**Background**

A university project group wants to show that small potted plants in a greenhouse can be watered without a person walking the rows. It needs one working prototype: a wheeled robot that follows a line on the floor, finds the pots on both sides, stops and waters them. Students will run it, refill it and change its settings between runs.

**Goals**

- Follow a black line 20 mm wide at up to 0.3 m/s.
- Water pots on both sides. Their middles stand 320 mm from the line; they are 150 mm across, with rims 150 mm above the floor.
- Give at least 15 doses of 25 mL between refills, and carry 0.8 kg of water.
- Work for 2 hours on a charge, at about 8 W.
- Let the water container come out for cleaning, and let a laptop be plugged in without tools.

**Constraints**

- Quantity: one a year.
- Size: it is stored in a box 300 x 300 x 300 mm inside.
- Mass: at most 3 kg with water, as one person lifts it.
- Floor: smooth and level, with joints up to 0.5 mm high.
- Air: damp, with drips. Spilt water must leave the robot without reaching the electronics.
- Handling loads: 40 N on either water outlet, downward or backward; 50 N back against the front; 100 N from a hand pressing on the top; 25 N when the filled robot is lifted by its top.
- Power: the group uses 7.4 V lithium-ion packs and 8.4 V chargers with 5.5 x 2.1 mm barrel plugs.
- A switch on the outside must cut drive and watering together.
- Maker: a university workshop used to flat sheet work. There is no budget of time for moulds or special tooling, and students assemble the robot with hand tools.

---

**What the brief asks of the machine**

I plan for 1.64 kg dry, from a tally of the pieces, and size the drive for 2.45 kg, or 24 N, at the working fill. The hard cases are the hand on the lid, a knock on a nozzle, and water above electronics.

**Wheels, water and balance**

1. *Two driven wheels and a caster.* The robot steers by the difference of its wheel speeds. Four driven wheels would scrub sideways in every turn and need more current. The 65 mm wheels stand 164 mm apart, with a 25 mm swivel caster ahead.

2. *The tank stands near the axle.* The axle is at x = -54 mm and the jar's centre at -32 mm. With the caster trailing, its wheel touches at x = 66 mm, so (66 + 32) / (66 + 54) = 82% of the water rests on the drive wheels. A tank at the front would load the small caster, which is the worse wheel at a floor joint.

3. *Hobby gearmotors, 48:1, with steel output shafts.* Rolling at an assumed 3% resistance takes 0.03 x 24 N x 0.0325 m / 2 = 0.012 N m a wheel, against 0.024 rated and 0.064 at stall. Free speed is 200 rpm, or 0.68 m/s. At a 0.5 mm joint the caster, with about 40% of the weight on it, needs 9.6 N x 3.5 / 12 = 2.8 N of push; the wheels give 2 x 0.064 / 0.0325 = 3.9 N at stall. A 1 mm step would take more than that.

**Getting water into the pots**

4. *Two submersible pumps, one for each side.* One pump with a changeover valve would save a motor but add a valve to seal and drive. Each pump lies in a printed spring clip on the jar's floor. Its hose turns at 32 mm radius inside the jar and 25 mm outside.

5. *Fixed nozzles, 30 degrees up.* A swinging nozzle would add a joint and a moving hose. The tips lie 125 mm from the middle and 275 mm up. At an expected 60 to 90 L/h through the 5 mm bore, water leaves at 0.85 to 1.27 m/s and lands 279 to 386 mm from the line at rim height. The pots span 245 to 395 mm, so the strongest jet has 9 mm to spare.

6. *The fill line is the jar's bead,* about 10 mm under the nozzles' mouths, so nothing siphons out. It stands 114 mm above the deck, which gives 0.81 L; 25 mm lower it would give 0.61 L, short of the 0.8 kg asked. The pumps should stay covered, so about 0.65 L is usable.

**Keeping water away from the boards**

7. *Main boards and battery below, tank above, a tray between.* A 6 mm kerb is cemented to the deck round the jar, with every hole in the deck outside it. The tray drains through a chute reaching 10 mm beyond the rear wall, to the left of the switch. A drip edge under its end stops water creeping back.

8. *Pump leads leave the jar through sealed glands,* hang in a drip loop over the tray and end in an M8 plug under the top cover. The plug also lets the tank come out.

**A body of flat sheet**

9. *Laser-cut acrylic.* For one robot, sheet needs no tooling. A printed box would occupy a printer for long to make faces that are flat anyway. Floor and deck are 4 mm, walls 3 mm. Four 6 mm aluminium posts carry the deck, because the right wall is a door.

10. *A hinged door, not a screwed panel.* It gives access to fuse, plugs and USB without tools. It swings up 155 degrees until it meets the visor; a notch 13 mm high passes the tyre. A turn button keeps it shut, held by a 2 mm rubber washer squeezed to 1.6 mm.

11. *Nozzle brackets bent from one strip.* Each 46 x 3 mm strip forms the nozzle's shelf, the web on the wall and a visor over the ultrasonic cans. An ear of the upper wall backs each web, so that only 22 mm of the right one and 7 mm of the left one stand free. A 40 N knock down gives 40 x 57 / 69 mm³ = 33 MPa in the bend, about 43 with its curvature. The same knock backward twists the web at about 3 x 40 x 57 / 414 mm³ = 17 MPa. Acrylic breaks near 70.

12. *A slit printed collar holds the jar.* Lifting by the lid needs friction, which I assume at 0.2, less 0.03 for the jar's taper: 25 N / (2π x 0.17) = 23 N of band tension, which an M3 thumb nut gives easily.

**Seeing the line and the pots**

13. *Four infrared sensors at 18 mm pitch,* closer than the line's width, so one always sees it while it lies under the row. They look down 10 mm above the floor and 188 mm ahead of the axle, inside a hood and a shade that end 7 mm above the floor.

14. *An ultrasonic module on each side,* at 166 mm height. Its beam must spread down to catch a 150 mm rim. A small roof keeps drips off the module's back.

**Power and leads**

15. *A 7.4 V, 2.6 Ah pack.* Motors at about 0.37 A each and logic at 0.35 A make 1.1 A, or 8 W. 19.2 Wh / 8 W gives 2.4 h. It charges through the rear wall, where a rocker switch cuts wheels and pumps.

16. *Bought boards:* an Arduino Mega 2560, an L298N driver and a two-channel relay, with a purpose-made shield for fuse, pump converter, current sensing and sockets. Motor leads drop through floor grommets; line sensor leads run through the front box. No lead crosses a moving joint.

**Making**

- Flat acrylic: laser-cut; small tapped and jig-drilled holes follow.
- Skirts, hood strip, nozzle brackets: laser-cut, then bent hot over a form.
- Motor, wall and hood angles: 5052 aluminium, laser-cut and bent with an inside radius of one thickness.
- Posts and button bush: turned from bar.
- Jar ring, pump cradle, sensor bar: printed in PETG; saddles in ASA.
- Nozzles and stays: bent stainless tube and wire.

**Assembly and service**

1. Fit spacers, motor brackets, posts, gearmotors and caster to the floor.
2. Fit boards and battery, then the lower walls and front box.
3. Build the deck with kerb, jar ring and door; screw it to the posts.
4. Build the upper tier, bed it in silicone and screw it on.
5. Fit the tank and nozzles, then hood, turn button, wheels, cover and lid.

For cleaning, remove the top cover, thumb nut, M8 plug and two hose ends; the tank lifts out. With its wheel and two screws off, each gearmotor drops out of its bracket with the hood in place.

**Check against the brief**

- Storage box: met, 260 x 252 x 284 mm.
- Mass: about 2.6 kg brim-full by the tally; to be weighed.
- 0.8 kg of water: not yet shown. The empty jar holds 1.02 L to the brim, but above the nozzles' mouths water would run out by itself, so only the part up to the bead counts: 11.3 cm x 76.4 cm² = 0.86 L, less 0.05 L for the pumps, cradle and hoses, leaves 0.81 L. That is 1% over on an estimate, so the fill has to be weighed, and a wider jar chosen if it falls short.
- 15 doses of 25 mL: about 26 by calculation; to be tested.
- Reach into the pots, and finding them: to be tested. Half a sensor pitch off the line uses up the jet's 9 mm, so a flow near 90 L/h has to be throttled.
- Line following at 0.3 m/s: the motors have the speed; steering is to be tested.
- 2 hours at 8 W: 2.4 h by calculation from a full pack; to be tested after a charge through the robot's own socket.
- 0.5 mm joints: enough push by calculation at 7.4 V, but from rest the caster takes nearly three quarters of the stall torque. At the 6.6 V cut-off the push falls to 3.9 x 4.0 / 4.8 = 3.3 N, against 2.8 N plus about 0.4 N of rolling; to be tested with a low pack, and a larger caster wheel is needed if it stalls. Steps of about 1 mm can stall the filled robot from rest.
- 40 N on a nozzle: below breaking, but not a load to repeat, which the brief doesn't rule out. That stays open: a 4 mm strip would cut the 33 MPa to 40 x 57 / 123 mm³ = 19 MPa; to be tested.
- 50 N on the front: the hood closes a 0.5 mm gap and bears on the floor plate's edge; its joints are to be tested.
- 100 N on the lid: **missed** near its rear edge. Pressed at its middle, the lid puts about (82 + 14) / 2 = 48 N on each wheel, and 48 x 18 / 10.4 mm³ = 83 MPa in the flatted shaft. Acetal yields near 65, which would set the limit at about 75 N, so the gearmotors have steel output shafts, which carry 83 MPa easily. Their plastic cases and the wheel hubs have to be tested under the 100 N, also with the hand off the middle. A hand more than 9.6 N x 120 mm / 100 N = 12 mm behind the axle, or 34 mm behind the lid's middle, tips the robot back. That needs a stop low down behind the rear wall, whose reach and ground clearance have to be worked out; the model has none. Until then nobody should lean on the lid.
- 25 N lift by the lid: enough grip by calculation; to be tested.
- Spilt water: drained by the tray; to be tested.
- Damp air: not shown. The floor's vents let it in to the boards, which have no coating in the model; one has to be specified.
- Removable tank: met, with a screwdriver for the cover.
- Laptop without tools: met, as button and door open by hand; the door has to be held up, for the model has no door stay.
- Outside switch: met; it is the only stop.
- Packs and chargers: the 7.4 V pack and the 5.5 x 2.1 mm socket suit them, but the diode behind the socket takes some of the charger's 8.4 V, so the pack stays short of full; how far it fills is to be measured. Two hours take 16 / 19.2 = 83% of it; below that, a blocking transistor has to replace the diode.

design.py (build123d, millimetres) builds the pieces and their assembly, and ends with product, the parts list, where each made piece names the folder of its shop programs. Its other words: bodies: what moves as one, the first standing still; joins: how the copies of a body hold; joints: a tree, each at 0 in the pose drawn; stops: copies that meet at the end of a range; couples: gears, screws, belts and cables; rolls: how it runs on the floor; cables: drawn only; order: each copy with the way it comes from, and how far; show: about six seconds of the product at work; comes_out: pulls right out; along: threaded on before the wire is fixed; in_place: wound, tied or threaded where it sits; carries: the load of its use; yearly: how many are made in a year; spec: the ratings, loads, sizes and flows of such a product; lead: screwed in along its way; drives: what moves each axis; tools: tool points with their payload; unit: two parts of one bought reducer or screw. Part 1 of 3:

FILE: design.py
"""Line-following plant watering robot: an acrylic body on two geared wheels and a caster, with a jar, two pumps and two nozzles.

x runs forward, y to the robot's left, z up. A side is -1 on the right and 1 on the left.
"""
import math

from build123d import *


# Stock and holes
WALL = 3
PLATE = 4
BLOCK_T = 6
M3_CLEAR, M2_CLEAR, BOARD_HOLE = 3.4, 2.4, 3.2
M3, M2, M3_CORE, TAPPING_D, TAPPING_PILOT = 3, 2, 2.5, 2.9, 2.4
PCB = 1.6
WASHER_T = 0.5
PLAY = 0.2
BLOCK_PLAY = 0.6  # in a notch over the thickest sheet, whose thickness varies

# Body
BODY_L, BODY_W = 200, 130
FLOOR_Z, LOWER_H, UPPER_H = 56, 84, 56
HALF_L, HALF_W = BODY_L / 2, BODY_W / 2
INNER_L, INNER_W = HALF_L - WALL, HALF_W - WALL
FLOOR_TOP = FLOOR_Z + PLATE
DECK_Z = FLOOR_TOP + LOWER_H
DECK_TOP = DECK_Z + PLATE
RIM_Z = DECK_TOP + UPPER_H
TAB_W, SIDE_TAB_X, END_TAB_Y = 14, 25, 39  # tabs that locate the lower walls in the floor
POST_D, POST_THREAD, POST_CHAMFER = 6, 9, 0.3
WALL_SCREW_X, WALL_SCREW_H = 80, 35
ANGLE_T, ANGLE_W, ANGLE_REACH, ANGLE_EDGE = 1.5, 10, 10, 5  # wall brackets and hood angles
POST_Y = INNER_W - ANGLE_REACH
POSTS = [(x * WALL_SCREW_X, side * POST_Y) for x in (1, -1) for side in (-1, 1)]
FRONT_BRACKET_X = INNER_L - ANGLE_REACH

# Front box: the duct of the line sensors' leads
NOSE_W, NOSE_D = 60, 17
NOSE_X = HALF_L + NOSE_D
NOSE_SIDE_SCREW_H, NOSE_FACE_SCREW_H = 44, 32
FRAME_T, FRAME_BAR, FRAME_THREAD = 10, 8, 9
FRAME_X = NOSE_X - WALL - FRAME_T / 2
DUCT_X, DUCT_Y, DUCT_SLOT, DUCT_WINDOW = 107, 17, (18, 7), (52, 76)

# Door, hinges and turn button
DOOR_GAP, DOOR_OPEN = 0.6, 155  # the door opens until it meets the visor
NOTCH_X0, NOTCH_X1, NOTCH_H = -80, -25, 13
HINGE_X, HINGE_L, LEAF_W, LEAF_T, KNUCKLE_R = 47, 34, 10, 0.8, 1.6
HINGE_PITCH, HINGE_REACH, HINGE_RECESS = 23, 7, LEAF_T + DOOR_GAP
HINGE_Y, HINGE_Z = -HALF_W - KNUCKLE_R, DECK_Z - LEAF_T + KNUCKLE_R
HINGE_OUTER_XS = [way * (HINGE_X + HINGE_PITCH / 2) for way in (-1, 1)]
HINGE_INNER_XS = [way * (HINGE_X - HINGE_PITCH / 2) for way in (-1, 1)]
NUT_NOTCH = (6, 4.5)  # at the outer hinge nuts
RIM_NICK = (2, 4)  # in the right wall's rim, at the seam with the front wall
BUTTON_X, BUTTON_Z, BUTTON_L, BUTTON_W, BUTTON_TAIL, BUTTON_LEAN = 7, 50, 39, 12, 6, 30
BUSH_D, BUSH_BORE, FRICTION_T, FRICTION_FITTED = 5, 3.2, 2, 1.6
BUSH_L = FRICTION_FITTED + WALL

# Spill tray: a kerb on the deck round the jar, with every hole of the deck outside it; it drains over the rear wall
KERB_H, KERB_W, KERB_FRONT, KERB_Y = BLOCK_T, 4, 45, 57
KERB_TOP = DECK_TOP + KERB_H
DRAIN_Y0, DRAIN_Y1, DRAIN_L = -1, 46, 10  # outside of the chute, which lies to the left of the switch
DRAIN_X = -HALF_L - DRAIN_L

# Top cover
COVER_X, COVER_NOTCH = 31, 11
COVER_SCREW_X, COVER_SCREW_Y = 36, 58
CLEAT_L = 10

# Hood
HOOD_REAR, HOOD_FRONT, HOOD_R = -9, 145, 10
HOOD_CLEAR, HOOD_STEP, HOOD_STEP_X = 7, 3, 41
HOOD_PLAY = 0.5  # round the hot-bent pieces
HOOD_TOP = FLOOR_Z + WALL
HOOD_SCREW_X, HOOD_SCREW_Z = 58, FLOOR_Z - ANGLE_REACH
LINK_SCREW_X, LINK_W = 105, 11
STRIP_W, STRIP_BOTTOM = 46, 15
STRIP_SCREW_XS, STRIP_SCREW_Y, STRIP_SCREW_Z = (126, 136), 14, 31

# Line sensors
LINE_PITCH, LINE_X, LINE_PLUG_BACK, LINE_PLUG_H = 18, 123, 13, 14
LINE_YS = [(k - 1.5) * LINE_PITCH for k in range(4)]
LINE_CLEAR, LINE_HEAD_H, LINE_BOARD_W, LINE_BOARD_BACK, LINE_BOARD_AHEAD = 10, 7, 14, 15, 17  # other bar spacers give 7 to 15 above the ground
BAR_W, BAR_T, SHADE_T, NUT_ROOM, BOSS_D, PRINT_PLAY = 11, 2, 1.2, 8, 7, 0.3
SHORT_SPACER, LONG_SPACER, BAR_SPACER, STACK_SPACER, SPACER_AF = 10, 22, 25, 11, 4.5
BAR_TOP = FLOOR_Z - BAR_SPACER
LINE_Z = LINE_CLEAR + LINE_HEAD_H

# Wheels
WHEEL_D, WHEEL_W, RIM_D = 65, 26, 52
AXLE_X, AXLE_Z, TRACK = -54, WHEEL_D / 2, 164
SPOKE_ANGLE, TREAD_BLOCKS = 3, 36
SHAFT_D, SHAFT_FLATS, SHAFT_L, SHAFT_GRIP = 5.4, 3.7, 37, 8  # TT gearmotor shaft

# TT gearmotor
GEARBOX_Y, GEARBOX_W, GEARBOX_H = 53.5, 19, 22.5
GEARBOX_BACK, GEARBOX_FRONT, GEARBOX_NECK = -11, 26, 33
GEARBOX_BOLT_X, GEARBOX_BOLT_PITCH = 20.6, 17.5  # TT gearmotor mounting holes
CAN_X, CAN_L, CAN_D, CAN_FLATS, CAP_L = 27, 20, 20, 15, 5  # 130-size motor
MODULE, PIN_X = 0.5, 11.25
PINION_TEETH, CROWN_TEETH, SECOND_TEETH, THIRD_TEETH, OUTPUT_TEETH = 8, (24, 9), (36, 15), (30, 15), 30  # 48:1

# Motor mounts
MOUNT_T, MOUNT_X0, MOUNT_X1, MOUNT_BOTTOM, MOUNT_SLOT = 2, -74, -27, 18, 9
MOUNT_Y = GEARBOX_Y - GEARBOX_W / 2 - MOUNT_T
MOUNT_REACH = HALF_W - 1 - MOUNT_Y
MOUNT_BOLTS = [(-68, 58.5), (-54, 52.5)]
BLOCK_X0, BLOCK_X1, BLOCK_Y0, BLOCK_Y1 = -76, -46, 46, 66

# Swivel caster
CASTER_X, CASTER_TRAIL, CASTER_D, CASTER_W, CASTER_PLATE_T = 78, 12, 25, 13, 1
CASTER_H = FLOOR_Z - LONG_SPACER
CASTER_HOLES = (30, 24)

# Jar, pumps and nozzles. The jar is filled to its bead, 10 mm under the nozzles' mouths, so that no water runs out by itself.
JAR_X, JAR_H, JAR_WALL = -32, 134, 1.2
JAR_BASE_D, JAR_TOP_D, BEAD_D, NECK_H = 98, 104, 107, 20
NECK_PITCH, NECK_START, RIDGE_H, RIDGE_BASE, RIDGE_TIP = 5, 10, 1.6, 2.2, 1  # one turn of thread, so far under the mouth
LID_D, LID_H, LID_T, LID_RIBS = 112, 22, 2, 72
JAR_TAPER = (JAR_TOP_D - JAR_BASE_D) / 2 / (JAR_H - NECK_H)
RING_D, RING_H, RING_SLIT, RING_FEET, FOOT_D, FOOT_T = 104.4, 12, 3, (82, 82), 9, 4.6
LUG_R, LUG_T, LUG_EDGE, HEAD_POCKET = 58, 6, 5, 2
PORT_H, PORT_ANGLE, PORT_D, PORT_GROOVE, HOSE_GRIP = 108, 57, 10, 0.8, 0.4
GLAND_ANGLE, GLAND_D, GLAND_THREAD, GLAND_BODY, GLAND_AF, GLAND_NUT_T, SEAL_T, SEAL_FITTED = 8, 6, 6, 9, 8, 2.5, 2, 1.7  # M6 x 1 cable gland
NOZZLE_Z = DECK_TOP + PORT_H
PORT_R = JAR_BASE_D / 2 + JAR_TAPER * PORT_H - JAR_WALL / 2
HOSE_D, HOSE_BORE, HOSE_BEND, HOSE_LAP = 8, 6, 25, 12
RISER_BEND = 32  # of the hose inside the jar, wide enough not to kink
PUMP_RADIUS, PUMP_D, PUMP_BACK, PUMP_AHEAD, OUTLET_D, OUTLET_BORE, OUTLET_TOP, OUTLET_LAP = 17, 24, 33, 7, 7.5, 4.7, 21, 8
PUMP_X = JAR_X + PUMP_RADIUS * math.cos(math.radians(PORT_ANGLE))
PUMP_Y = PUMP_RADIUS * math.sin(math.radians(PORT_ANGLE))
CRADLE_D, CRADLE_T, CLIP_L, CLIP_BORE, CLIP_MOUTH, CLIP_FOOT, LIP_H = 93, 1.6, 24, 23.4, 22, 10, 5
CRADLE_WINDOW = 12  # a square on its corner, which prints without support
CRADLE_X = PUMP_X - PUMP_BACK - PRINT_PLAY - CRADLE_T
CRADLE_L = PUMP_BACK + PUMP_AHEAD + 2 * (PRINT_PLAY + CRADLE_T)
PUMP_Z = DECK_TOP + JAR_WALL + CRADLE_T + PUMP_D / 2
NOZZLE_D, NOZZLE_WALL, NOZZLE_Y, NOZZLE_RUN, NOZZLE_BEND, NOZZLE_ANGLE, NOZZLE_SPOUT = 6.5, 0.75, 57, 30, 18, 30, 33
SLEEVE_L, SLEEVE_TIP, SLEEVE_T, SLEEVE_GRIP = 20, 12, 0.5, 0.5
SADDLE_Y, SADDLE_L, SADDLE_W, SADDLE_FOOT, SADDLE_TOE = 71, 15, 13, 24, 1.5
STAY_D, SADDLE_PLAY = 2, 0.3
STAY_DROP, SADDLE_RISE = (NOZZLE_D + STAY_D) / 2, NOZZLE_D / 2 + STAY_D
STAY_RUN, STAY_BEND, STAY_SPOUT = NOZZLE_Y + NOZZLE_RUN - SADDLE_Y, NOZZLE_BEND + STAY_DROP, NOZZLE_SPOUT - SLEEVE_TIP
BRACKET_T, BRACKET_W, SHELF_L, VISOR_Z, VISOR_L, VISOR_DROP, VISOR_R = WALL, 46, 21, 177, 15, 20, 8
SHELF_Z = NOZZLE_Z - SADDLE_RISE
BRACKET_SCREW_Z = {-1: 222, 1: 236}
EAR_H = {-1: 25, 1: 40}

# Ultrasonic modules
SONAR_Z, SONAR_L, SONAR_H, SONAR_CAN_D, SONAR_CAN_L, SONAR_PITCH = 166, 43, 20, 16, 12, 23
SONAR_HOLES = [(-19.3, -7.8), (19.3, 7.8)]
SONAR_PLUG_X, SONAR_PLUG = 10, (12, 6)
SONAR_LEAD_X, SONAR_LEAD_H, SONAR_SLOT = 23.5, 9, 3.2
WINDOW_W, WINDOW_H = 50, 30
SONAR_PLATE, ROOF_W, ROOF_Z = (62, 36), 7.5, 181

# Boards and battery
BOARD_Z = FLOOR_TOP + SHORT_SPACER
MEGA_X, MEGA_Y, MEGA_L, MEGA_W = 72, -50, 101.6, 53.3
MEGA_HOLES = [(13.97, 2.54), (15.24, 50.8), (96.52, 2.54), (90.17, 50.8)]  # Arduino Mega 2560
HEADER_PITCH = 2.54
HEADERS = {"power": (27.94, 2.54), "analog": (50.8, 2.54), "high": (23.88, 50.8), "low": (45.72, 50.8)}  # first of eight pins, Arduino Mega 2560
SHIELD_Z = BOARD_Z + PCB + STACK_SPACER
SHIELD_X0, SHIELD_X1, SHIELD_MARGIN = 10, 102, 2
STACK_D, STACK_BORE = 4, 3.1  # round spacers, which clear the controller's headers
SOCKETS = {"battery": (17.5, 21), "panel": (37.5, 32), "driver power": (15.5, 32.5), "driver": (29, 42.5), "right pump": (45, 42.5), "left pump": (55, 42.5),
           "relays": (75, 42.5), "right sonar": (17.8, 11), "left sonar": (83, 11), **{f"line {k + 1}": (30.5 + 13 * k, 9.5) for k in range(4)}}
# Each job has a socket of its own kind, and the battery's plug fits no other.
SOCKET_KINDS = dict(zip(SOCKETS, ["Battery", "Panel", "Power", "Driver", "Pump", "Pump", "Relay", "Module", "Module"] + ["Line"] * 4))
XH, VH, MICRO_FIT = (2.5, 7, 10), (3.96, 10, 14), (3, 10, 17)  # pitch, height of the socket, height with its plug
SERIES = {XH: "JST XH", VH: "JST VH", MICRO_FIT: "Micro-Fit 3.0"}
CONNECTORS = {"Battery": (3, *VH), "Panel": (4, *MICRO_FIT), "Power": (2, *VH), "Driver": (6, *XH), "Pump": (2, *XH), "Relay": (8, *XH),
              "Module": (4, *XH), "Line": (3, *XH)}  # ways first
SHELL_T, PLUG_GRIP, VH_PIN_HOLE = 0.7, 0.02, 1.7
DRIVER_X, DRIVER_Y, DRIVER_SIZE, DRIVER_HOLES = -13, -18, 43, (37, 37)
RELAY_X, RELAY_Y, RELAY_SIZE, RELAY_HOLES = -6, 33, (39, 50), (33, 45)
VENT, VENT_PITCH = (30, 6), 9
VENTS = {(DRIVER_X, DRIVER_Y): 4, (RELAY_X, RELAY_Y): 4, (41, 0): 10}  # slots in the floor under driver, relays and controller
POLE_PITCH, POLE_H, PLUG_H = 5, 5.5, 16
PACK_X, PACK_L, PACK_W, PACK_H = -65.5, 69, 37, 19  # two 18650 cells side by side, with their protection board, in shrink film
STRAP_Y, STRAP_W, STRAP_T, STRAP_SLOT = 13, 3.6, 1.2, (4, 5)
SWITCH_Y, SWITCH_Z, SWITCH_CUTOUT = -25, 126, (19.2, 12.9)
JACK_Z, JACK_L = 104, 13
M8, M8_CLEAR, M8_NUT_AF, M8_NUT_T = 8, 8.2, 11, 2  # M8 x 1, on the charging socket and the tank's socket
TANK_SOCKET_X, TANK_SOCKET_THREAD, TANK_SOCKET_BACK, TANK_PLUG_L, DRIP_LOOP_Z = 62, 13, 8, 36, 172
TANK_PLUG_Z = DECK_TOP + M8_NUT_T + 1
MOTOR_LEAD_HOLES, LEAD_HOLE_D = {-1: (14, -23), 1: (-39.5, -23)}, 8
SONAR_HOLE_X, SONAR_HOLE_Y, SONAR_HOLE_D, SONAR_LEAD_PITCH = 57, 44, 14, 2  # a lead's plug passes the hole
POWER_D, WIRE_D, SIGNAL_D, PUMP_LEAD_D = 1.8, 1.4, 1.2, 2.6  # AWG 20, AWG 22, AWG 26 or a thin pair, two-core pump lead
GROMMET_GRIP, GROMMET_LIP, GROMMET_FLANGE, BORE_SHARE = 0.4, 0.8, 1.2, 0.85  # a free grommet is larger than its hole, and its bores smaller than the leads

BOTTOM = (Align.CENTER, Align.CENTER, Align.MIN)
TOP = (Align.CENTER, Align.CENTER, Align.MAX)
SIDES = (-1, 1)
UP, DOWN, AHEAD, BACK = (0, 0, 1), (0, 0, -1), (1, 0, 0), (-1, 0, 0)
RIGHT, LEFT = (0, -1, 0), (0, 1, 0)


def sin(degrees):
    return math.sin(math.radians(degrees))


def cos(degrees):
    return math.cos(math.radians(degrees))


def corners_of(x, y, pitch):
    return [(x + a * pitch[0] / 2, y + b * pitch[1] / 2) for a in SIDES for b in SIDES]


def on_mega(u, v):
    """A place on the controller, in the robot's x and y."""
    return MEGA_X - v, MEGA_Y + u


def span(x0, x1, y0, y1):
    """A rectangle between its edges."""
    corners = [(min(x0, x1), min(y0, y1)), (max(x0, x1), min(y0, y1)), (max(x0, x1), max(y0, y1)), (min(x0, x1), max(y0, y1))]
    return Face(Wire.make_polygon(corners))


def nearest(sketch, *points):
    return [sketch.vertices().sort_by_distance((*p, 0))[0] for p in points]


MEGA_POSTS = [on_mega(*hole) for hole in MEGA_HOLES]
MODULE_POSTS = corners_of(DRIVER_X, DRIVER_Y, DRIVER_HOLES) + corners_of(RELAY_X, RELAY_Y, RELAY_HOLES)
CASTER_POSTS = corners_of(CASTER_X, 0, CASTER_HOLES)
MOTOR_BOLTS = [(x, side * y) for side in SIDES for x, y in MOUNT_BOLTS]
RING_POSTS = corners_of(JAR_X, 0, RING_FEET)
SONAR_LEAD_HOLES = [(SONAR_HOLE_X, side * SONAR_HOLE_Y) for side in SIDES]
DECK_DRILLED = [(x, HINGE_Y + HINGE_REACH) for x in HINGE_OUTER_XS + HINGE_INNER_XS]


# ---------------------------------------------------------------- floor, deck and lower tier

def make_floor():
    with BuildPart() as part:
        with BuildSketch():
            Rectangle(BODY_L, BODY_W)
            add(span(HALF_L, NOSE_X, -NOSE_W / 2, NOSE_W / 2))
            with Locations([(way * SIDE_TAB_X, HALF_W) for way in SIDES]):
                Rectangle(TAB_W + PLAY, 2 * WALL, mode=Mode.SUBTRACT)
            with GridLocations(BODY_L, 2 * END_TAB_Y, 2, 2):
                Rectangle(2 * WALL, TAB_W + PLAY, mode=Mode.SUBTRACT)
            with Locations(POSTS + MEGA_POSTS + MODULE_POSTS + CASTER_POSTS + MOTOR_BOLTS + [(FRAME_X, 0)]
                           + [(HOOD_SCREW_X, side * POST_Y) for side in SIDES]):
                Circle(M3_CLEAR / 2, mode=Mode.SUBTRACT)
            with Locations(corners_of(PACK_X, 0, (PACK_W + STRAP_SLOT[0], 2 * STRAP_Y))):
                RectangleRounded(*STRAP_SLOT, 0.5, mode=Mode.SUBTRACT)
            for middle, count in VENTS.items():
                with Locations(middle):
                    with GridLocations(1, VENT_PITCH, 1, count):
                        SlotOverall(*VENT, mode=Mode.SUBTRACT)
            with Locations(list(MOTOR_LEAD_HOLES.values())):
                Circle(LEAD_HOLE_D / 2, mode=Mode.SUBTRACT)
            with Locations([(DUCT_X, side * DUCT_Y) for side in SIDES]):
                SlotOverall(*DUCT_SLOT, rotation=90, mode=Mode.SUBTRACT)
        extrude(amount=PLATE)
    return part.part


def make_deck():
    with BuildPart() as part:
        with BuildSketch():
            Rectangle(BODY_L, BODY_W)
            add(span(HALF_L, NOSE_X, -NOSE_W / 2, NOSE_W / 2))
            add(span(DRAIN_X, -HALF_L, DRAIN_Y0, DRAIN_Y1))  # floor of the drain's chute
            with Locations(POSTS + [(FRAME_X, 0), (FRONT_BRACKET_X, 0)]):
                Circle(M3_CLEAR / 2, mode=Mode.SUBTRACT)
            with Locations((TANK_SOCKET_X, 0)):
                Circle(M8_CLEAR / 2, mode=Mode.SUBTRACT)
            with Locations(SONAR_LEAD_HOLES):
                Circle(SONAR_HOLE_D / 2, mode=Mode.SUBTRACT)
            with Locations(DECK_DRILLED):
                Circle(M2_CLEAR / 2, mode=Mode.SUBTRACT)
        extrude(amount=PLATE)
    return part.part


def make_deck_kerb():
    """Rim of the spill tray. It passes inside the hinge nuts, the wall brackets and the ultrasonic modules, and carries the jar ring on four bosses."""
    rear, pocket = PLAY - INNER_L, ANGLE_W / 2 + PRINT_PLAY
    corner_x, corner_y = -WALL_SCREW_X + pocket + KERB_W, DRAIN_Y1 - KERB_W
    with BuildPart() as part:
        with BuildSketch() as outline:
            add(span(rear, -SONAR_PLATE[0] / 2 - PLAY, PLAY - INNER_W, INNER_W - PLAY))
            add(span(rear, KERB_FRONT, -KERB_Y, KERB_Y))
            add(span(DRAIN_X, rear, DRAIN_Y0, DRAIN_Y1))
            add(span(corner_x, KERB_FRONT - KERB_W, KERB_W - KERB_Y, KERB_Y - KERB_W), mode=Mode.SUBTRACT)
            add(span(rear + KERB_W, corner_x, -corner_y, corner_y), mode=Mode.SUBTRACT)
            add(span(DRAIN_X, corner_x, DRAIN_Y0 + KERB_W, corner_y), mode=Mode.SUBTRACT)
            for x, y in RING_POSTS:
                with Locations((x, y)):
                    Circle(FOOT_D / 2)
                add(span(x - FOOT_D / 2, x + FOOT_D / 2, y, math.copysign(KERB_Y, y)))
            with Locations([(-WALL_SCREW_X, side * INNER_W) for side in SIDES]):
                Rectangle(2 * pocket, 2 * (ANGLE_REACH + ANGLE_EDGE + PRINT_PLAY), mode=Mode.SUBTRACT)
            with Locations([(x, -INNER_W) for x, y in DECK_DRILLED]):
                Rectangle(NUT_NOTCH[0] + 3, 2 * (INNER_W - KERB_Y), mode=Mode.SUBTRACT)
        extrude(amount=KERB_H)
        with Locations([(x, y, KERB_H) for x, y in RING_POSTS]):
            Hole(M3 / 2)
    return part.part


def make_drip_edge():
    """Under the chute's end, so that no water creeps back to the rear wall."""
    with BuildPart() as part:
        with BuildSketch():
            add(span(DRAIN_X, DRAIN_X + KERB_W, DRAIN_Y0, DRAIN_Y1))
        extrude(amount=WALL)
    return part.part


def make_deck_post():
    with BuildPart() as part:
        Cylinder(POST_D / 2, LOWER_H, align=BOTTOM)
        chamfer(part.edges().filter_by(GeomType.CIRCLE), POST_CHAMFER)
        with Locations(Plane.XY.offset(LOWER_H), Plane((0, 0, 0), z_dir=DOWN)):
            CounterSinkHole(M3 / 2, M3 / 2 + 0.1, POST_THREAD, 90)
            Hole(M3_CORE / 2, POST_THREAD + 2)
    return part.part


def make_left_wall():
    # A plain wall opposite the door
    with BuildPart() as part:
        with BuildSketch():
            add(span(-HALF_L, HALF_L, 0, LOWER_H))
            with Locations([(way * SIDE_TAB_X, 0) for way in SIDES]):
                Rectangle(TAB_W, 2 * PLATE)
            add(span(BLOCK_X0 - PLAY, BLOCK_X1 + PLAY, 0, BLOCK_T + BLOCK_PLAY), mode=Mode.SUBTRACT)  # over the motor block
        extrude(amount=WALL)
    return part.part


def end_wall_outline():
    with BuildSketch() as outline:
        add(span(-INNER_W, INNER_W, 0, LOWER_H))
        with Locations([(side * END_TAB_Y, 0) for side in SIDES]):
            Rectangle(TAB_W, 2 * PLATE)
    return outline.sketch


def make_rear_wall():
    outline = end_wall_outline()
    with BuildPart() as part:
        extrude(outline, WALL)
        with Locations((SWITCH_Y, SWITCH_Z - FLOOR_TOP)):
            Box(*SWITCH_CUTOUT, WALL, align=BOTTOM, mode=Mode.SUBTRACT)  # KCD1 rocker switch
        with Locations((SWITCH_Y, JACK_Z - FLOOR_TOP, WALL)):
            Hole(M8_CLEAR / 2)  # charging socket
    return part.part


def make_front_wall():
    outline = end_wall_outline()
    with BuildPart() as part:
        extrude(outline, WALL)
        with BuildSketch():
            RectangleRounded(DUCT_WINDOW[0], 2 * DUCT_WINDOW[1], 4)  # opens into the front box
        extrude(amount=WALL, mode=Mode.SUBTRACT)
    return part.part


def make_door():
    """The right wall swings up for the fuse, the plugs and the USB socket; its notch passes the tyre."""
    with BuildPart() as part:
        with BuildSketch():
            add(span(-HALF_L, HALF_L, DOOR_GAP, LOWER_H - DOOR_GAP))
            add(span(NOTCH_X0, NOTCH_X1, 0, NOTCH_H), mode=Mode.SUBTRACT)
            with Locations([(way * HINGE_X, LOWER_H) for way in SIDES]):
                Rectangle(HINGE_L + 2 * DOOR_GAP, 2 * HINGE_RECESS, mode=Mode.SUBTRACT)
            with Locations([(x, HINGE_Z - HINGE_REACH - FLOOR_TOP) for x in HINGE_OUTER_XS + HINGE_INNER_XS]):
                Circle(M2_CLEAR / 2, mode=Mode.SUBTRACT)
        extrude(amount=WALL)
    return part.part


def make_turn_button():
    with BuildPart() as part:
        with BuildSketch():
            with Locations((0, BUTTON_L / 2 - BUTTON_TAIL)):
                RectangleRounded(BUTTON_W, BUTTON_L, 2)
            Circle((BUSH_D + PLAY) / 2, mode=Mode.SUBTRACT)
        extrude(amount=WALL)
    return part.part


def make_button_bush():
    """The screw clamps it to the hood; its length sets the squeeze of the turn button's friction washer."""
    with BuildPart() as part:
        Cylinder(BUSH_D / 2, BUSH_L, align=BOTTOM)
        Hole(BUSH_BORE / 2)
    return part.part


def make_nose_side():
    with BuildPart() as part:
        with BuildSketch():
            add(span(0, NOSE_D - WALL, 0, LOWER_H))
            with Locations((FRAME_X - HALF_L, NOSE_SIDE_SCREW_H)):
                Circle(M3_CLEAR / 2, mode=Mode.SUBTRACT)
        extrude(amount=WALL)
    return part.part


def make_nose_face():
    with BuildPart() as part:
        with BuildSketch():
            add(span(-NOSE_W / 2, NOSE_W / 2, 0, LOWER_H))
            with Locations((0, NOSE_FACE_SCREW_H)):
                Circle(M3_CLEAR / 2, mode=Mode.SUBTRACT)
        extrude(amount=WALL)
    return part.part


def nose_frame_outline():
    with BuildSketch() as outline:
        add(span(-FRAME_BAR / 2, FRAME_BAR / 2, 0, LOWER_H))
        with Locations((0, NOSE_SIDE_SCREW_H)):
            Rectangle(NOSE_W - 2 * WALL, FRAME_BAR)
        fillet(nearest(outline, *corners_of(0, NOSE_SIDE_SCREW_H, (FRAME_BAR, FRAME_BAR))), 4)
    return outline.sketch


FRAME_ENDS = [((0, 0, FRAME_T / 2), (0, -1, 0)), ((0, LOWER_H, FRAME_T / 2), (0, 1, 0))] + [
    ((side * (NOSE_W / 2 - WALL), NOSE_SIDE_SCREW_H, FRAME_T / 2), (side, 0, 0)) for side in SIDES]


def make_nose_frame():
    """A cross that takes the screws of floor, deck and the front box's three walls."""
    outline = nose_frame_outline()
    with BuildPart() as part:
        extrude(outline, FRAME_T)
        with Locations([Plane(mouth, z_dir=outward) for mouth, outward in FRAME_ENDS]):
            Hole(M3 / 2, FRAME_THREAD)
            Hole(M3_CORE / 2, FRAME_THREAD + 2)
        with Locations((0, NOSE_FACE_SCREW_H, FRAME_T)):
            Hole(M3 / 2)
    return part.part


def angle_section(foot, leg, thickness):
    """An angle with its heel at the origin, bent at an inside radius of one thickness."""
    with BuildSketch(Plane.XZ) as section:
        Polygon((0, 0), (foot, 0), (foot, thickness), (thickness, thickness), (thickness, leg), (0, leg), align=None)
        fillet(nearest(section, (thickness, thickness)), thickness)
        fillet(nearest(section, (0, 0)), 2 * thickness)
    return section.sketch


def small_angle(hole_height):
    section = angle_section(ANGLE_REACH + ANGLE_EDGE, hole_height + ANGLE_EDGE, ANGLE_T)
    with BuildPart() as part:
        extrude(section, ANGLE_W / 2, both=True)
        with Locations(Plane((ANGLE_REACH, 0, ANGLE_T)), Plane((ANGLE_T, 0, hole_height), z_dir=AHEAD)):
            Hole(M3_CLEAR / 2, ANGLE_T)
    return part.part


def make_wall_bracket():
    return small_angle(WALL_SCREW_H)


def make_hood_angle():
    return small_angle(ANGLE_REACH)


# Holes of the right motor bracket: (along the robot from the axle, distance from the heel, diameter)
MOUNT_FOOT_HOLES = [(x - AXLE_X, y - MOUNT_Y, M3_CLEAR) for x, y in MOUNT_BOLTS]
MOUNT_LEG_HOLES = [(GEARBOX_BOLT_X, FLOOR_Z - AXLE_Z + way * GEARBOX_BOLT_PITCH / 2, M3_CLEAR) for way in SIDES]


def make_right_motor_bracket():
    """The slot for the inner shaft is open below: the gearmotor drops out with the hood in place."""
    section = angle_section(MOUNT_REACH, FLOOR_Z - MOUNT_BOTTOM, MOUNT_T)
    with BuildPart() as part:
        extrude(section, MOUNT_X1 - AXLE_X, dir=(0, -1, 0))
        extrude(section, AXLE_X - MOUNT_X0, dir=(0, 1, 0))
        for along, out, diameter in MOUNT_FOOT_HOLES:
            with Locations((out, -along, MOUNT_T)):
                Hole(diameter / 2, MOUNT_T)
        for along, down, diameter in MOUNT_LEG_HOLES:
            with Locations(Plane((MOUNT_T, -along, down), z_dir=AHEAD)):
                Hole(diameter / 2, MOUNT_T)
        with BuildSketch(Plane.YZ):
            SlotCenterPoint((0, FLOOR_Z - MOUNT_BOTTOM), (0, FLOOR_Z - AXLE_Z), MOUNT_SLOT)
        extrude(amount=MOUNT_T, mode=Mode.SUBTRACT)
    return part.part


def make_left_motor_bracket():
    return mirror(make_right_motor_bracket(), Plane.XZ)


def make_motor_block():
    """Spreads the load of the motor bracket's bolts over the floor."""
    with BuildPart() as part:
        with BuildSketch():
            add(span(BLOCK_X0, BLOCK_X1, BLOCK_Y0, BLOCK_Y1))
            with Locations(MOUNT_BOLTS):
                Circle(M3_CLEAR / 2, mode=Mode.SUBTRACT)
        extrude(amount=BLOCK_T)
    return part.part


# ---------------------------------------------------------------- upper tier

def upper_side_outline(side):
    with BuildSketch() as outline:
        add(span(-HALF_L, HALF_L, 0, UPPER_H))
        with Locations((0, UPPER_H)):
            RectangleRounded(BRACKET_W, 2 * EAR_H[side], 3)  # the nozzle brackets are screwed above the rim
        add(span(-WINDOW_W / 2, WINDOW_W / 2, 0, WINDOW_H), mode=Mode.SUBTRACT)
        if side < 0:
            with Locations([(x, 0) for x in HINGE_OUTER_XS]):
                RectangleRounded(NUT_NOTCH[0], 2 * NUT_NOTCH[1], 2, mode=Mode.SUBTRACT)
            add(span(INNER_L - RIM_NICK[0], INNER_L, UPPER_H - RIM_NICK[1], UPPER_H), mode=Mode.SUBTRACT)
        with Locations([(way * WALL_SCREW_X, WALL_SCREW_H) for way in SIDES] + [(0, BRACKET_SCREW_Z[side] - DECK_TOP)]):
            Circle(M3_CLEAR / 2, mode=Mode.SUBTRACT)
    return outline.sketch


def make_upper_right_wall():
    outline = upper_side_outline(-1)
    with BuildPart() as part:
        extrude(outline, WALL)
    return part.part


def make_upper_left_wall():
    # Its window and wall bracket screws lie opposite those of the right wall
    outline = upper_side_outline(1)
    with BuildPart() as part:
        extrude(outline, WALL)
    return part.part


def make_upper_front_wall():
    with BuildPart() as part:
        with BuildSketch():
            add(span(-INNER_W, INNER_W, 0, UPPER_H))
            with Locations((0, WALL_SCREW_H)):
                Circle(M3_CLEAR / 2, mode=Mode.SUBTRACT)
        extrude(amount=WALL)
    return part.part


def make_upper_rear_wall():
    with BuildPart() as part:
        with BuildSketch():
            add(span(-INNER_W, INNER_W, 0, UPPER_H))
            add(span(DRAIN_Y0 - PLAY, DRAIN_Y1 + PLAY, 0, KERB_H + BLOCK_PLAY), mode=Mode.SUBTRACT)  # over the drain's chute
        extrude(amount=WALL)
    return part.part


def make_top_cover():
    with BuildPart() as part:
        with BuildSketch():
            add(span(COVER_X, HALF_L, -HALF_W, HALF_W))
            with Locations([(HALF_L, side * HALF_W) for side in SIDES]):
                Rectangle(2 * COVER_NOTCH, 2 * COVER_NOTCH, mode=Mode.SUBTRACT)
            with Locations([(COVER_SCREW_X, side * COVER_SCREW_Y) for side in SIDES]):
                Circle(M2_CLEAR / 2, mode=Mode.SUBTRACT)
        extrude(amount=WALL)
    return part.part


def make_cover_cleat():
    with BuildPart() as part:
        Box(CLEAT_L, 2 * (INNER_W - COVER_SCREW_Y), BLOCK_T, align=BOTTOM)
        Hole(M2 / 2)
    return part.part


def make_sonar_plate():
    """Closes the window from inside and carries the ultrasonic module; its origin lies between the cans.
    The plug passes the notch, and its lead is laid up the slot from there."""
    foot = DECK_TOP - SONAR_Z
    with BuildPart() as part:
        with BuildSketch():
            add(span(-SONAR_PLATE[0] / 2, SONAR_PLATE[0] / 2, foot, foot + SONAR_PLATE[1]))
            with GridLocations(SONAR_PITCH, 1, 2, 1):
                Circle(SONAR_CAN_D / 2 + PLAY, mode=Mode.SUBTRACT)
            with Locations(SONAR_HOLES):
                Circle(M2_CLEAR / 2, mode=Mode.SUBTRACT)
            add(span(SONAR_PLUG_X - SONAR_PLUG[0] / 2 - 0.5, SONAR_LEAD_X, foot, PLAY - SONAR_H / 2), mode=Mode.SUBTRACT)
            SlotCenterPoint((SONAR_LEAD_X, foot), (SONAR_LEAD_X, SONAR_LEAD_H + 1), SONAR_SLOT, mode=Mode.SUBTRACT)
        extrude(amount=WALL)
    return part.part


def make_sonar_roof():
    """Over the ultrasonic module's back; it sheds drips from the jar and the hose into the spill tray."""
    with BuildPart() as part:
        Box(SONAR_PLATE[0], ROOF_W, WALL, align=BOTTOM)
    return part.part


def nozzle_bracket(side):
    """One strip: the shelf under the nozzle, the web on the wall, and the visor over the ultrasonic cans. Its origin is the shelf's heel."""
    t, web = BRACKET_T, SHELF_Z - VISOR_Z
    tip = Vector(VISOR_L * cos(VISOR_DROP), -web - VISOR_L * sin(VISOR_DROP))
    tip_top = tip + Vector(sin(VISOR_DROP), cos(VISOR_DROP)) * t
    crook = (t, -web + t * math.tan(math.radians(90 - VISOR_DROP) / 2))
    with BuildPart() as part:
        with BuildSketch(Plane.XZ) as section:
            Polygon((0, 0), (0, -web), tip, tip_top, crook, (t, -t), (SHELF_L, -t), (SHELF_L, 0), align=None)
            fillet(nearest(section, crook, (t, -t)), t)
            fillet(nearest(section, (0, 0), (0, -web)), 2 * t)
        extrude(amount=BRACKET_W / 2, both=True)
        middle = (tip + tip_top) / 2
        fillet([part.edges().sort_by_distance((middle.X, way * BRACKET_W / 2, middle.Y)).filter_by(lambda e: abs(e.length - t) < 0.01)[0] for way in SIDES], VISOR_R)
        with Locations(Plane((t, 0, BRACKET_SCREW_Z[side] - SHELF_Z), z_dir=AHEAD)):
            Hole(M3_CLEAR / 2, t)
    return part.part


def make_right_nozzle_bracket():
    return nozzle_bracket(-1)


def make_left_nozzle_bracket():
    return nozzle_bracket(1)


def make_saddle():
    """An arch over the nozzle and its stay, with a wide foot for the cement."""
    toe, crown = SADDLE_TOE - SADDLE_RISE, SADDLE_W / 2
    with BuildPart() as part:
        with BuildSketch() as section:
            Polygon((-SADDLE_FOOT / 2, -SADDLE_RISE), (SADDLE_FOOT / 2, -SADDLE_RISE), (SADDLE_FOOT / 2, toe), (crown, toe), (crown, crown),
                    (-crown, crown), (-crown, toe), (-SADDLE_FOOT / 2, toe), align=None)
            fillet(nearest(section, *[(way * crown, y) for way in SIDES for y in (toe, crown)]), 4)
            Circle((NOZZLE_D + SADDLE_PLAY) / 2, mode=Mode.SUBTRACT)
            with Locations((0, -SADDLE_RISE)):
                Rectangle(STAY_D + SADDLE_PLAY, 2 * SADDLE_RISE, mode=Mode.SUBTRACT)
        extrude(amount=SADDLE_L)
    return part.part


def spout_path(run, bend, spout_length):
    with BuildLine(Plane.XZ) as path:
        Line((0, 0), (run, 0))
        JernArc((run, 0), (1, 0), bend, NOZZLE_ANGLE)
        PolarLine((run + bend * sin(NOZZLE_ANGLE), bend * (1 - cos(NOZZLE_ANGLE))), spout_length, NOZZLE_ANGLE)
    return path.wire()


def make_nozzle():
    path = spout_path(NOZZLE_RUN, NOZZLE_BEND, NOZZLE_SPOUT)
    with BuildPart() as part:
        with BuildSketch(Plane.YZ):
            Circle(NOZZLE_D / 2)
            Circle(NOZZLE_D / 2 - NOZZLE_WALL, mode=Mode.SUBTRACT)
        sweep(path=path)
    return part.part


def make_nozzle_stay():
    """A black wire under the nozzle's bend, from the saddle into the sleeve."""
    path = spout_path(STAY_RUN, STAY_BEND, STAY_SPOUT)
    with BuildPart() as part:
        with BuildSketch(Plane.YZ):
            Circle(STAY_D / 2)
        sweep(path=path)
    return part.part


def make_jar_ring():
    """A slit collar with the jar's taper, screwed to the kerb. Its thumb nut draws it tight, so that the jar neither turns nor lifts with the lid."""
    bore = JAR_BASE_D / 2 + JAR_TAPER * KERB_H
    lug_face = RING_SLIT / 2 + LUG_T
    with BuildPart() as part:
        with BuildSketch():
            Circle(RING_D / 2)
            add(span(0, LUG_R + LUG_EDGE, -lug_face, lug_face))
        extrude(amount=RING_H)
        with BuildSketch():
            for foot in corners_of(0, 0, RING_FEET):
                SlotCenterPoint((0, 0), foot, FOOT_D)
            with GridLocations(*RING_FEET, 2, 2):
                Circle(M3_CLEAR / 2, mode=Mode.SUBTRACT)
        extrude(amount=FOOT_T)
        Cone(bore, bore + JAR_TAPER * RING_H, RING_H, align=BOTTOM, mode=Mode.SUBTRACT)
        with BuildSketch():
            add(span(0, LUG_R + LUG_EDGE, -RING_SLIT / 2, RING_SLIT / 2))
        extrude(amount=RING_H, mode=Mode.SUBTRACT)
        bolt = Plane((LUG_R, -lug_face, RING_H / 2), x_dir=UP, z_dir=RIGHT)
        with Locations(bolt):
            Hole(M3_CLEAR / 2, 2 * lug_face)
        with BuildSketch(bolt):
            RegularPolygon((5.5 + PRINT_PLAY) / 2, 6, major_radius=False)  # keeps the bolt's head from turning
        extrude(amount=-HEAD_POCKET, mode=Mode.SUBTRACT)
    return part.part


def make_pump_cradle():
    """Two spring clips on a plate that fits the jar's floor. Each is drawn free, closer than its pump, which lies between two lips."""
    lip = math.sqrt(CLIP_BORE ** 2 - CLIP_MOUTH ** 2) / 2
    lead_in = [(CLIP_MOUTH / 2, lip), (CLIP_BORE / 2, lip + 1.2), (PUMP_D, lip + 1.2), (PUMP_D, PUMP_D)]
    with BuildPart() as part:
        with BuildSketch(Plane.XZ):
            with Locations((0, JAR_X - CRADLE_X)):
                Circle(CRADLE_D / 2)
            add(span(-CRADLE_D, CRADLE_D, 0, CRADLE_L), mode=Mode.INTERSECT)
            with Locations((0, CRADLE_L / 2)):
                Rectangle(CRADLE_WINDOW, CRADLE_WINDOW, rotation=45, mode=Mode.SUBTRACT)
        extrude(amount=-CRADLE_T)
        with BuildSketch():
            with Locations([(side * PUMP_Y, CRADLE_T + CLIP_BORE / 2) for side in SIDES]):
                Circle(CLIP_BORE / 2 + CRADLE_T)
                with Locations((0, -CLIP_BORE / 2)):
                    Rectangle(CLIP_FOOT, 2 * CRADLE_T)
                Circle(CLIP_BORE / 2, mode=Mode.SUBTRACT)
                Polygon(*lead_in, *[(-x, y) for x, y in lead_in[::-1]], align=None, mode=Mode.SUBTRACT)
        extrude(amount=CLIP_L)
        with BuildSketch(Plane.XY, Plane.XY.offset(CRADLE_L - CRADLE_T)):
            with Locations([(side * PUMP_Y, CRADLE_T + LIP_H / 2) for side in SIDES]):
                Rectangle(CLIP_FOOT, LIP_H)
        extrude(amount=CRADLE_T)
    return part.part


# ---------------------------------------------------------------- hood

SKIRT_HOLES = {-1: [(BUTTON_X, BUTTON_Z), (HOOD_SCREW_X, HOOD_SCREW_Z)], 1: [(HOOD_SCREW_X, HOOD_SCREW_Z)]}


def skirt(holes):
    """The right side and half of the hood's front, bent round the corner."""
    with BuildPart() as part:
        with BuildSketch(Plane.XY.offset(HOOD_CLEAR)) as plan:
            add(span(HOOD_REAR, HOOD_FRONT, -HALF_W, -HOOD_PLAY))
            add(span(HOOD_REAR, HOOD_FRONT - WALL, -INNER_W, 0), mode=Mode.SUBTRACT)
            fillet(nearest(plan, (HOOD_FRONT - WALL, -INNER_W)), HOOD_R - WALL)
            fillet(nearest(plan, (HOOD_FRONT, -HALF_W)), HOOD_R)
        extrude(amount=FLOOR_Z - HOOD_CLEAR)
        with BuildSketch(Plane.XZ.offset(INNER_W)):
            add(span(HOOD_REAR, HOOD_STEP_X, 0, HOOD_CLEAR + HOOD_STEP))
            with Locations(holes):
                Circle(M3_CLEAR / 2)
        extrude(amount=WALL, mode=Mode.SUBTRACT)
        with Locations(Plane((HOOD_FRONT, -STRIP_SCREW_Y, STRIP_SCREW_Z), z_dir=AHEAD)):
            Hole(M3_CLEAR / 2, WALL)
    return part.part


def make_right_skirt():
    return skirt(SKIRT_HOLES[-1])


def make_left_skirt():
    # Its side is the mirror image of the right one, without the turn button
    return mirror(skirt(SKIRT_HOLES[1]), Plane.XZ)


def make_hood_top():
    with BuildPart() as part:
        with BuildSketch() as outline:
            add(span(HALF_L + HOOD_PLAY, HOOD_FRONT, -HALF_W, HALF_W))
            fillet(outline.vertices().group_by(Axis.X)[-1], HOOD_R)
            add(span(HALF_L, NOSE_X + HOOD_PLAY, -NOSE_W / 2 - HOOD_PLAY, NOSE_W / 2 + HOOD_PLAY), mode=Mode.SUBTRACT)
            with Locations((HOOD_FRONT, 0)):
                Rectangle(2 * WALL, STRIP_W + 2 * HOOD_PLAY, mode=Mode.SUBTRACT)  # room for the strip's bend
            with Locations([(x, 0) for x in STRIP_SCREW_XS] + [(LINK_SCREW_X, side * POST_Y) for side in SIDES]):
                Circle(M3_CLEAR / 2, mode=Mode.SUBTRACT)
        extrude(amount=WALL)
    return part.part


STRIP_HEEL = (HOOD_FRONT + WALL, HOOD_TOP + WALL)
STRIP_LEGS = (STRIP_HEEL[0] - NOSE_X - HOOD_PLAY, STRIP_HEEL[1] - STRIP_BOTTOM)


def make_hood_strip():
    """Joins the skirts to each other and to the top."""
    section = angle_section(*STRIP_LEGS, WALL)
    with BuildPart() as part:
        extrude(section, STRIP_W / 2, both=True)
        with Locations([(STRIP_HEEL[0] - x, 0, WALL) for x in STRIP_SCREW_XS]
                       + [Plane((WALL, side * STRIP_SCREW_Y, STRIP_HEEL[1] - STRIP_SCREW_Z), z_dir=AHEAD) for side in SIDES]):
            Hole(M3_CLEAR / 2, WALL)
    return part.part


def make_hood_link():
    reach = LINK_SCREW_X - WALL_SCREW_X
    with BuildPart() as part:
        with BuildSketch():
            SlotCenterPoint((reach / 2, 0), (reach, 0), LINK_W)
            with Locations((0, 0), (reach, 0)):
                Circle(M3_CLEAR / 2, mode=Mode.SUBTRACT)
        extrude(amount=WALL)
    return part.part


def make_sensor_bar():
    """Its top face lies at z = 0, and z points to the ground. Ribs keep the sensors' boards square; a shade round them reaches down to the hood's edge."""
    rear, half = LINE_X - LINE_BOARD_BACK - 1, LINE_YS[-1] + LINE_BOARD_W / 2 + PRINT_PLAY
    front, seat = LINE_X + LINE_BOARD_AHEAD + PRINT_PLAY, BAR_TOP - LINE_Z - PCB
    with BuildPart() as part:
        with BuildSketch():
            add(span(rear, LINE_X + BAR_W / 2, -half, half))
            add(span(LINE_X, front, -BAR_W / 2, BAR_W / 2))
            with Locations([(LINE_X - LINE_PLUG_BACK, y) for y in LINE_YS]):
                Rectangle(2 * HEADER_PITCH, 5 * HEADER_PITCH, mode=Mode.SUBTRACT)
            with Locations([(x, 0) for x in STRIP_SCREW_XS]):
                Circle(M3_CLEAR / 2, mode=Mode.SUBTRACT)
        extrude(amount=BAR_T)
        with BuildSketch():
            add(span(rear - SHADE_T, front + SHADE_T, -half - SHADE_T, half + SHADE_T))
            add(span(rear, front, -half, half), mode=Mode.SUBTRACT)
        extrude(amount=BAR_TOP - HOOD_CLEAR)
        with Locations([(front, side * STRIP_SCREW_Y, BAR_TOP - STRIP_SCREW_Z) for side in SIDES]):
            Box(NUT_ROOM, NUT_ROOM, NUT_ROOM, mode=Mode.SUBTRACT)  # at the nuts of the hood's strip
        with BuildSketch():
            with Locations([(rear + LINE_BOARD_BACK / 2, y + LINE_PITCH / 2) for y in LINE_YS[:-1]]):
                Rectangle(LINE_BOARD_BACK, LINE_PITCH - LINE_BOARD_W - 2 * PRINT_PLAY)
        extrude(amount=seat + PCB)
        with Locations([(LINE_X, y) for y in LINE_YS]):
            Cylinder(BOSS_D / 2, seat, align=BOTTOM)
        with Locations([(LINE_X, y, seat) for y in LINE_YS]):
            Hole(TAPPING_PILOT / 2)
    return part.part


def make_shield():
    """The board on the controller: fuse, blocking diodes, the pumps' 5 V converter, the sensing of motor current and battery, and the leads' sockets."""
    with BuildPart() as part:
        with BuildSketch():
            add(span(SHIELD_X0, SHIELD_X1, -SHIELD_MARGIN, MEGA_W + SHIELD_MARGIN))
            with Locations(MEGA_HOLES):
                Circle(BOARD_HOLE / 2, mode=Mode.SUBTRACT)
            for name in ("battery", "driver power"):
                with Locations(SOCKETS[name]):
                    with GridLocations(VH[0], 1, CONNECTORS[SOCKET_KINDS[name]][0], 1):
                        Circle(VH_PIN_HOLE / 2, mode=Mode.SUBTRACT)
        extrude(amount=PCB)
    return part.part


# ---------------------------------------------------------------- bought: wheels and gearmotors

def make_wheel_hub():
    """Its inner face lies at z = 0."""
    rim, bore = RIM_D / 2, RIM_D / 2 - 4
    with BuildPart() as part:
        with BuildSketch(Plane.XZ):
            Polygon((rim - 2, 0), (rim, 0), (rim, WHEEL_W), (rim - 2, WHEEL_W), (rim - 2.5, WHEEL_W - 2.5), (bore, WHEEL_W - 3),
                    (bore, WHEEL_W - 9), (rim - 2, WHEEL_W - 11), align=None)
        revolve(axis=Axis.Z)
        with BuildSketch(Plane.XY.offset(WHEEL_W - 5)) as star:
            with PolarLocations(0, 5, SPOKE_ANGLE):
                Polygon((0, -7.5), (bore + 1.5, -2.2), (bore + 1.5, 2.2), (0, 7.5), align=None)
            fillet(star.vertices().filter_by(lambda v: math.hypot(v.X, v.Y) < bore / 2), 4)
        extrude(amount=3.5)
        with BuildSketch(Plane.XY.offset(WHEEL_W - 14)):
            with PolarLocations(rim / 2, 5, SPOKE_ANGLE):
                Rectangle(rim - 2, 1.5)
        extrude(amount=9)
        with Locations((0, 0, WHEEL_W - 3)):
            Cone(6.5, 8, 1.5, align=BOTTOM, mode=Mode.SUBTRACT)
        with Locations((0, 0, -4.5)):
            Cylinder(4.5, WHEEL_W + 3, align=BOTTOM)
        with BuildSketch(Plane.XY.offset(-4.5)):
            Circle(SHAFT_D / 2 - 0.02)
            Rectangle(SHAFT_D, SHAFT_FLATS - 0.04, mode=Mode.INTERSECT)
        extrude(amount=SHAFT_GRIP - 0.5, mode=Mode.SUBTRACT)
    return part.part


def make_tyre():
    tread = WHEEL_D / 2
    with BuildPart() as part:
        with BuildSketch(Plane.XZ) as section:
            add(span(RIM_D / 2, tread, 0, WHEEL_W))
            fillet(section.vertices().group_by(Axis.X)[-1], 5)
            with Locations([(tread, WHEEL_W / 2 + k * 5) for k in (-1, 0, 1)]):
                Rectangle(2, 1, mode=Mode.SUBTRACT)
        revolve(axis=Axis.Z)
        with BuildSketch():
            with PolarLocations(tread, TREAD_BLOCKS, 180 / TREAD_BLOCKS):
                Rectangle(1.6, 0.9)
        extrude(amount=WHEEL_W, mode=Mode.SUBTRACT)
    return part.part


def gear_outline(teeth, tooth_at):
    """Teeth with straight flanks"""
    root, tip = MODULE * (teeth / 2 - 1.25), MODULE * (teeth / 2 + 0.9)
    flank = [(root, -0.36), (tip, -0.1), (tip, 0.1), (root, 0.36)]
    return Face(Wire.make_polygon([Vector(r, w).rotate(Axis.Z, tooth_at + 360 * k / teeth) for k in range(teeth) for r, w in flank]))


def gap_toward_output(teeth):
    return 180 + 180 / teeth

def make_gearbox_half():
    """The output axis is z, the motor lies along x; the two halves meet at z = 0."""
    half = GEARBOX_W / 2
    with BuildPart() as part:
        with BuildSketch() as outline:
            add(span(GEARBOX_BACK, GEARBOX_FRONT, -GEARBOX_H / 2, GEARBOX_H / 2))
            fillet(outline.vertices().group_by(Axis.X)[0], 4)
        extrude(amount=half)
        with BuildSketch(Plane.YZ.offset(GEARBOX_FRONT)):
            Circle(GEARBOX_H / 2)
            add(span(-GEARBOX_H, GEARBOX_H, 0, half - 1), mode=Mode.INTERSECT)
        extrude(amount=GEARBOX_NECK - GEARBOX_FRONT)
        with BuildSketch():
            add(span(GEARBOX_BACK - 5, GEARBOX_BACK, -2.5, 2.5))
            with Locations((GEARBOX_BACK - 2.7, 0)):
                Circle(1.4, mode=Mode.SUBTRACT)
        extrude(amount=1.25)
        with BuildSketch() as room:
            add(span(GEARBOX_BACK + 1.2, GEARBOX_FRONT - 1, 1.2 - GEARBOX_H / 2, GEARBOX_H / 2 - 1.2))
            fillet(room.vertices().group_by(Axis.X)[0], 3)
            with Locations([(GEARBOX_BOLT_X + 2, way * GEARBOX_BOLT_PITCH / 2) for way in SIDES]):
                RectangleRounded(9, 5, 2, mode=Mode.SUBTRACT)
        extrude(amount=half - 1.3, mode=Mode.SUBTRACT)
        with BuildSketch(Plane.YZ.offset(CAN_X)):
            Circle(CAN_D / 2)
            Rectangle(CAN_D, CAN_FLATS, mode=Mode.INTERSECT)
        extrude(amount=CAN_L, mode=Mode.SUBTRACT)
        with Locations(Plane.YZ.offset(CAN_X)):
            Hole(3, 3)
        with Locations([(GEARBOX_BOLT_X, way * GEARBOX_BOLT_PITCH / 2, half) for way in SIDES]):
            Hole(BOARD_HOLE / 2)
        with Locations((0, 0, half)):
            Hole(SHAFT_D / 2 + 0.05)
        with Locations((PIN_X, 0)):
            Cylinder(1, half - 0.5, align=BOTTOM, mode=Mode.SUBTRACT)
    return part.part


def make_gear_pin():
    with BuildPart() as part:
        Cylinder(1, GEARBOX_W - 1)
    return part.part


def make_output_shaft():
    gear = gear_outline(OUTPUT_TEETH, 0)
    with BuildPart() as part:
        Cylinder(SHAFT_D / 2, SHAFT_L)
        with Locations([(0, a * (SHAFT_FLATS / 2 + 1), b * (SHAFT_L - SHAFT_GRIP) / 2) for a in SIDES for b in SIDES]):
            Box(SHAFT_D, 2, SHAFT_GRIP, mode=Mode.SUBTRACT)
        with BuildSketch(Plane.XY.offset(5.5)):
            add(gear)
        extrude(amount=2.5)
    return part.part


def compound_gear(steps, bore):
    """Outlines stacked along z, each (outline, from, to)."""
    with BuildPart() as part:
        for outline, z0, z1 in steps:
            with BuildSketch(Plane.XY.offset(z0)):
                add(outline)
            extrude(amount=z1 - z0)
        Cylinder(bore / 2, GEARBOX_W, mode=Mode.SUBTRACT)
    return part.part


def make_third_gear():
    wheel, pinion = (gear_outline(teeth, gap_toward_output(teeth)) for teeth in THIRD_TEETH)
    return compound_gear([(Face(Wire.make_circle(1.8)), -2.6, 2.8), (wheel, 2.8, 5.1), (pinion, 5.1, 8.1)], 2.1)


def make_second_gear():
    wheel, pinion = (gear_outline(teeth, 0) for teeth in SECOND_TEETH)
    hub = Face(Wire.make_circle(3.6))
    return compound_gear([(hub, -8.1, -7), (wheel, -7, -4.6), (hub, -4.6, 2.5), (pinion, 2.5, 5.4)], SHAFT_D + 0.1)


def make_crown_gear():
    crown, pinion = CROWN_TEETH
    radius = MODULE * crown / 2
    blank = compound_gear([(gear_outline(pinion, gap_toward_output(pinion)), -8.1, -4.2), (Face(Wire.make_circle(radius + 1)), -4.2, -2.7)], 2.1)
    with BuildPart() as part:
        add(blank)
        with BuildSketch(*[radial((k + 0.5) * 360 / crown, radius - 0.3, 0) for k in range(crown)]):
            Polygon((-0.35, -2.7), (0.35, -2.7), (0.1, -1.65), (-0.1, -1.65), align=None)
        extrude(amount=1.1)
    return part.part


def make_motor_can():
    """The can with its two magnets; its front face lies at x = 0."""
    with BuildPart() as part:
        with BuildSketch(Plane.YZ):
            Circle(CAN_D / 2)
            Rectangle(CAN_D, CAN_FLATS, mode=Mode.INTERSECT)
        extrude(amount=CAN_L)
        with Locations(Plane.YZ):
            Cylinder(3, 1.6, align=TOP)
        with Locations(Plane.YZ.offset(CAN_L)):
            Hole(6.8, CAN_L - 1)
            Hole(1.03)
    return part.part


def make_brush_cap():
    with BuildPart() as part:
        with BuildSketch(Plane.YZ):
            Circle(CAN_D / 2)
            Rectangle(CAN_D, CAN_FLATS, mode=Mode.INTERSECT)
        extrude(amount=CAP_L)
        with Locations(Plane.YZ.offset(CAP_L)):
            Cylinder(4, 2, align=BOTTOM)
            with GridLocations(14, 1, 2, 1):
                Box(0.5, 2.5, 2, align=BOTTOM)
        with Locations(Plane.YZ):
            Cylinder(1.03, 2 * CAP_L + 2, mode=Mode.SUBTRACT)
    return part.part


def make_motor_rotor():
    """Shaft, three-pole armature and pinion."""
    pinion = gear_outline(PINION_TEETH, -90)
    with BuildPart() as part:
        with Locations(Plane.YZ.offset(-10.5)):
            Cylinder(1, CAN_L + CAP_L + 11.4, align=BOTTOM)
        with BuildSketch(Plane.YZ.offset(1.2)):
            Circle(6.4)
            with PolarLocations(5, 3):
                Rectangle(4, 1.2, mode=Mode.SUBTRACT)
        extrude(amount=CAN_L - 6)
        with Locations(Plane.YZ.offset(CAN_L - 4.8)):
            Cylinder(2.2, 4.6, align=BOTTOM)
        with BuildSketch(Plane.YZ.offset(-10.5)):
            add(pinion)
        extrude(amount=5)
    return part.part


# ---------------------------------------------------------------- bought: caster and hinges

def make_caster_plate():
    """Its top face lies at z = 0."""
    with BuildPart() as part:
        with BuildSketch():
            RectangleRounded(CASTER_HOLES[0] + 8, CASTER_HOLES[1] + 8, 4)
            with GridLocations(*CASTER_HOLES, 2, 2):
                Circle(M3_CLEAR / 2, mode=Mode.SUBTRACT)
        extrude(amount=-CASTER_PLATE_T)
        Cylinder(12, 3.5, align=TOP)  # ball race
        Cylinder(2.5, 7, align=TOP)
        with Locations((0, 0, -6.1)):
            Cylinder(4.5, 1.2, align=TOP)
    return part.part


def make_caster_fork():
    axle, inside = (-CASTER_TRAIL, CASTER_D / 2 - CASTER_H), CASTER_W + 1
    with BuildPart() as part:
        with Locations((0, 0, -3.55)):
            Cylinder(12, 2.5, align=TOP)
        with BuildSketch(Plane.XZ.offset(inside / 2), Plane.XZ.offset(-inside / 2 - 1)):
            Polygon((-8, -6), (axle[0] - 3.9, axle[1] + 1), (axle[0] + 2.8, axle[1] - 2.9), (8, -8), (8, -6), align=None)
            with Locations(axle):
                Circle(4.2)
        extrude(amount=1)
        with Locations(Plane((axle[0], 0, axle[1]), z_dir=LEFT)):
            Cylinder(2, inside + 4)
        Hole(2.55, 7)
    return part.part


def make_caster_wheel():
    with BuildPart() as part:
        Cylinder(CASTER_D / 2, CASTER_W)
        fillet(part.edges().filter_by(GeomType.CIRCLE), 2.5)
        Hole(2.05)
    return part.part


def hinge_leaf(knuckles, plate, tongue, hole):
    """A leaf along x: the knuckles that are its own out of five, its plate and tongue as sections, and a hole's place and direction."""
    pitch = HINGE_L / 5
    with BuildPart() as part:
        with BuildSketch(Plane.YZ):
            add(plate)
        extrude(amount=HINGE_L / 2, both=True)
        with BuildSketch(*[Plane.YZ.offset(k * pitch) for k in knuckles]):
            add(tongue)
            Circle(KNUCKLE_R)
        extrude(amount=pitch / 2 - 0.05, both=True)
        with Locations([Plane((way * HINGE_PITCH / 2, *hole[0]), z_dir=hole[1]) for way in SIDES]):
            Hole(M2_CLEAR / 2)
        with Locations(Plane.YZ):
            if 0 in knuckles:
                Cylinder(KNUCKLE_R - LEAF_T - 0.03, HINGE_L - 0.1)
            else:
                Cylinder(KNUCKLE_R - LEAF_T + 0.02, HINGE_L, mode=Mode.SUBTRACT)
    return part.part


def make_fixed_leaf():
    faces = (-KNUCKLE_R, LEAF_T - KNUCKLE_R)
    return hinge_leaf((-2, 0, 2), span(2, LEAF_W, *faces), span(0, 2, *faces), ((HINGE_REACH, 0), UP))


def make_door_leaf():
    faces = (KNUCKLE_R - LEAF_T, KNUCKLE_R)
    return hinge_leaf((-1, 1), span(*faces, -LEAF_W, -2), span(*faces, -2, 0), ((0, -HINGE_REACH), LEFT))
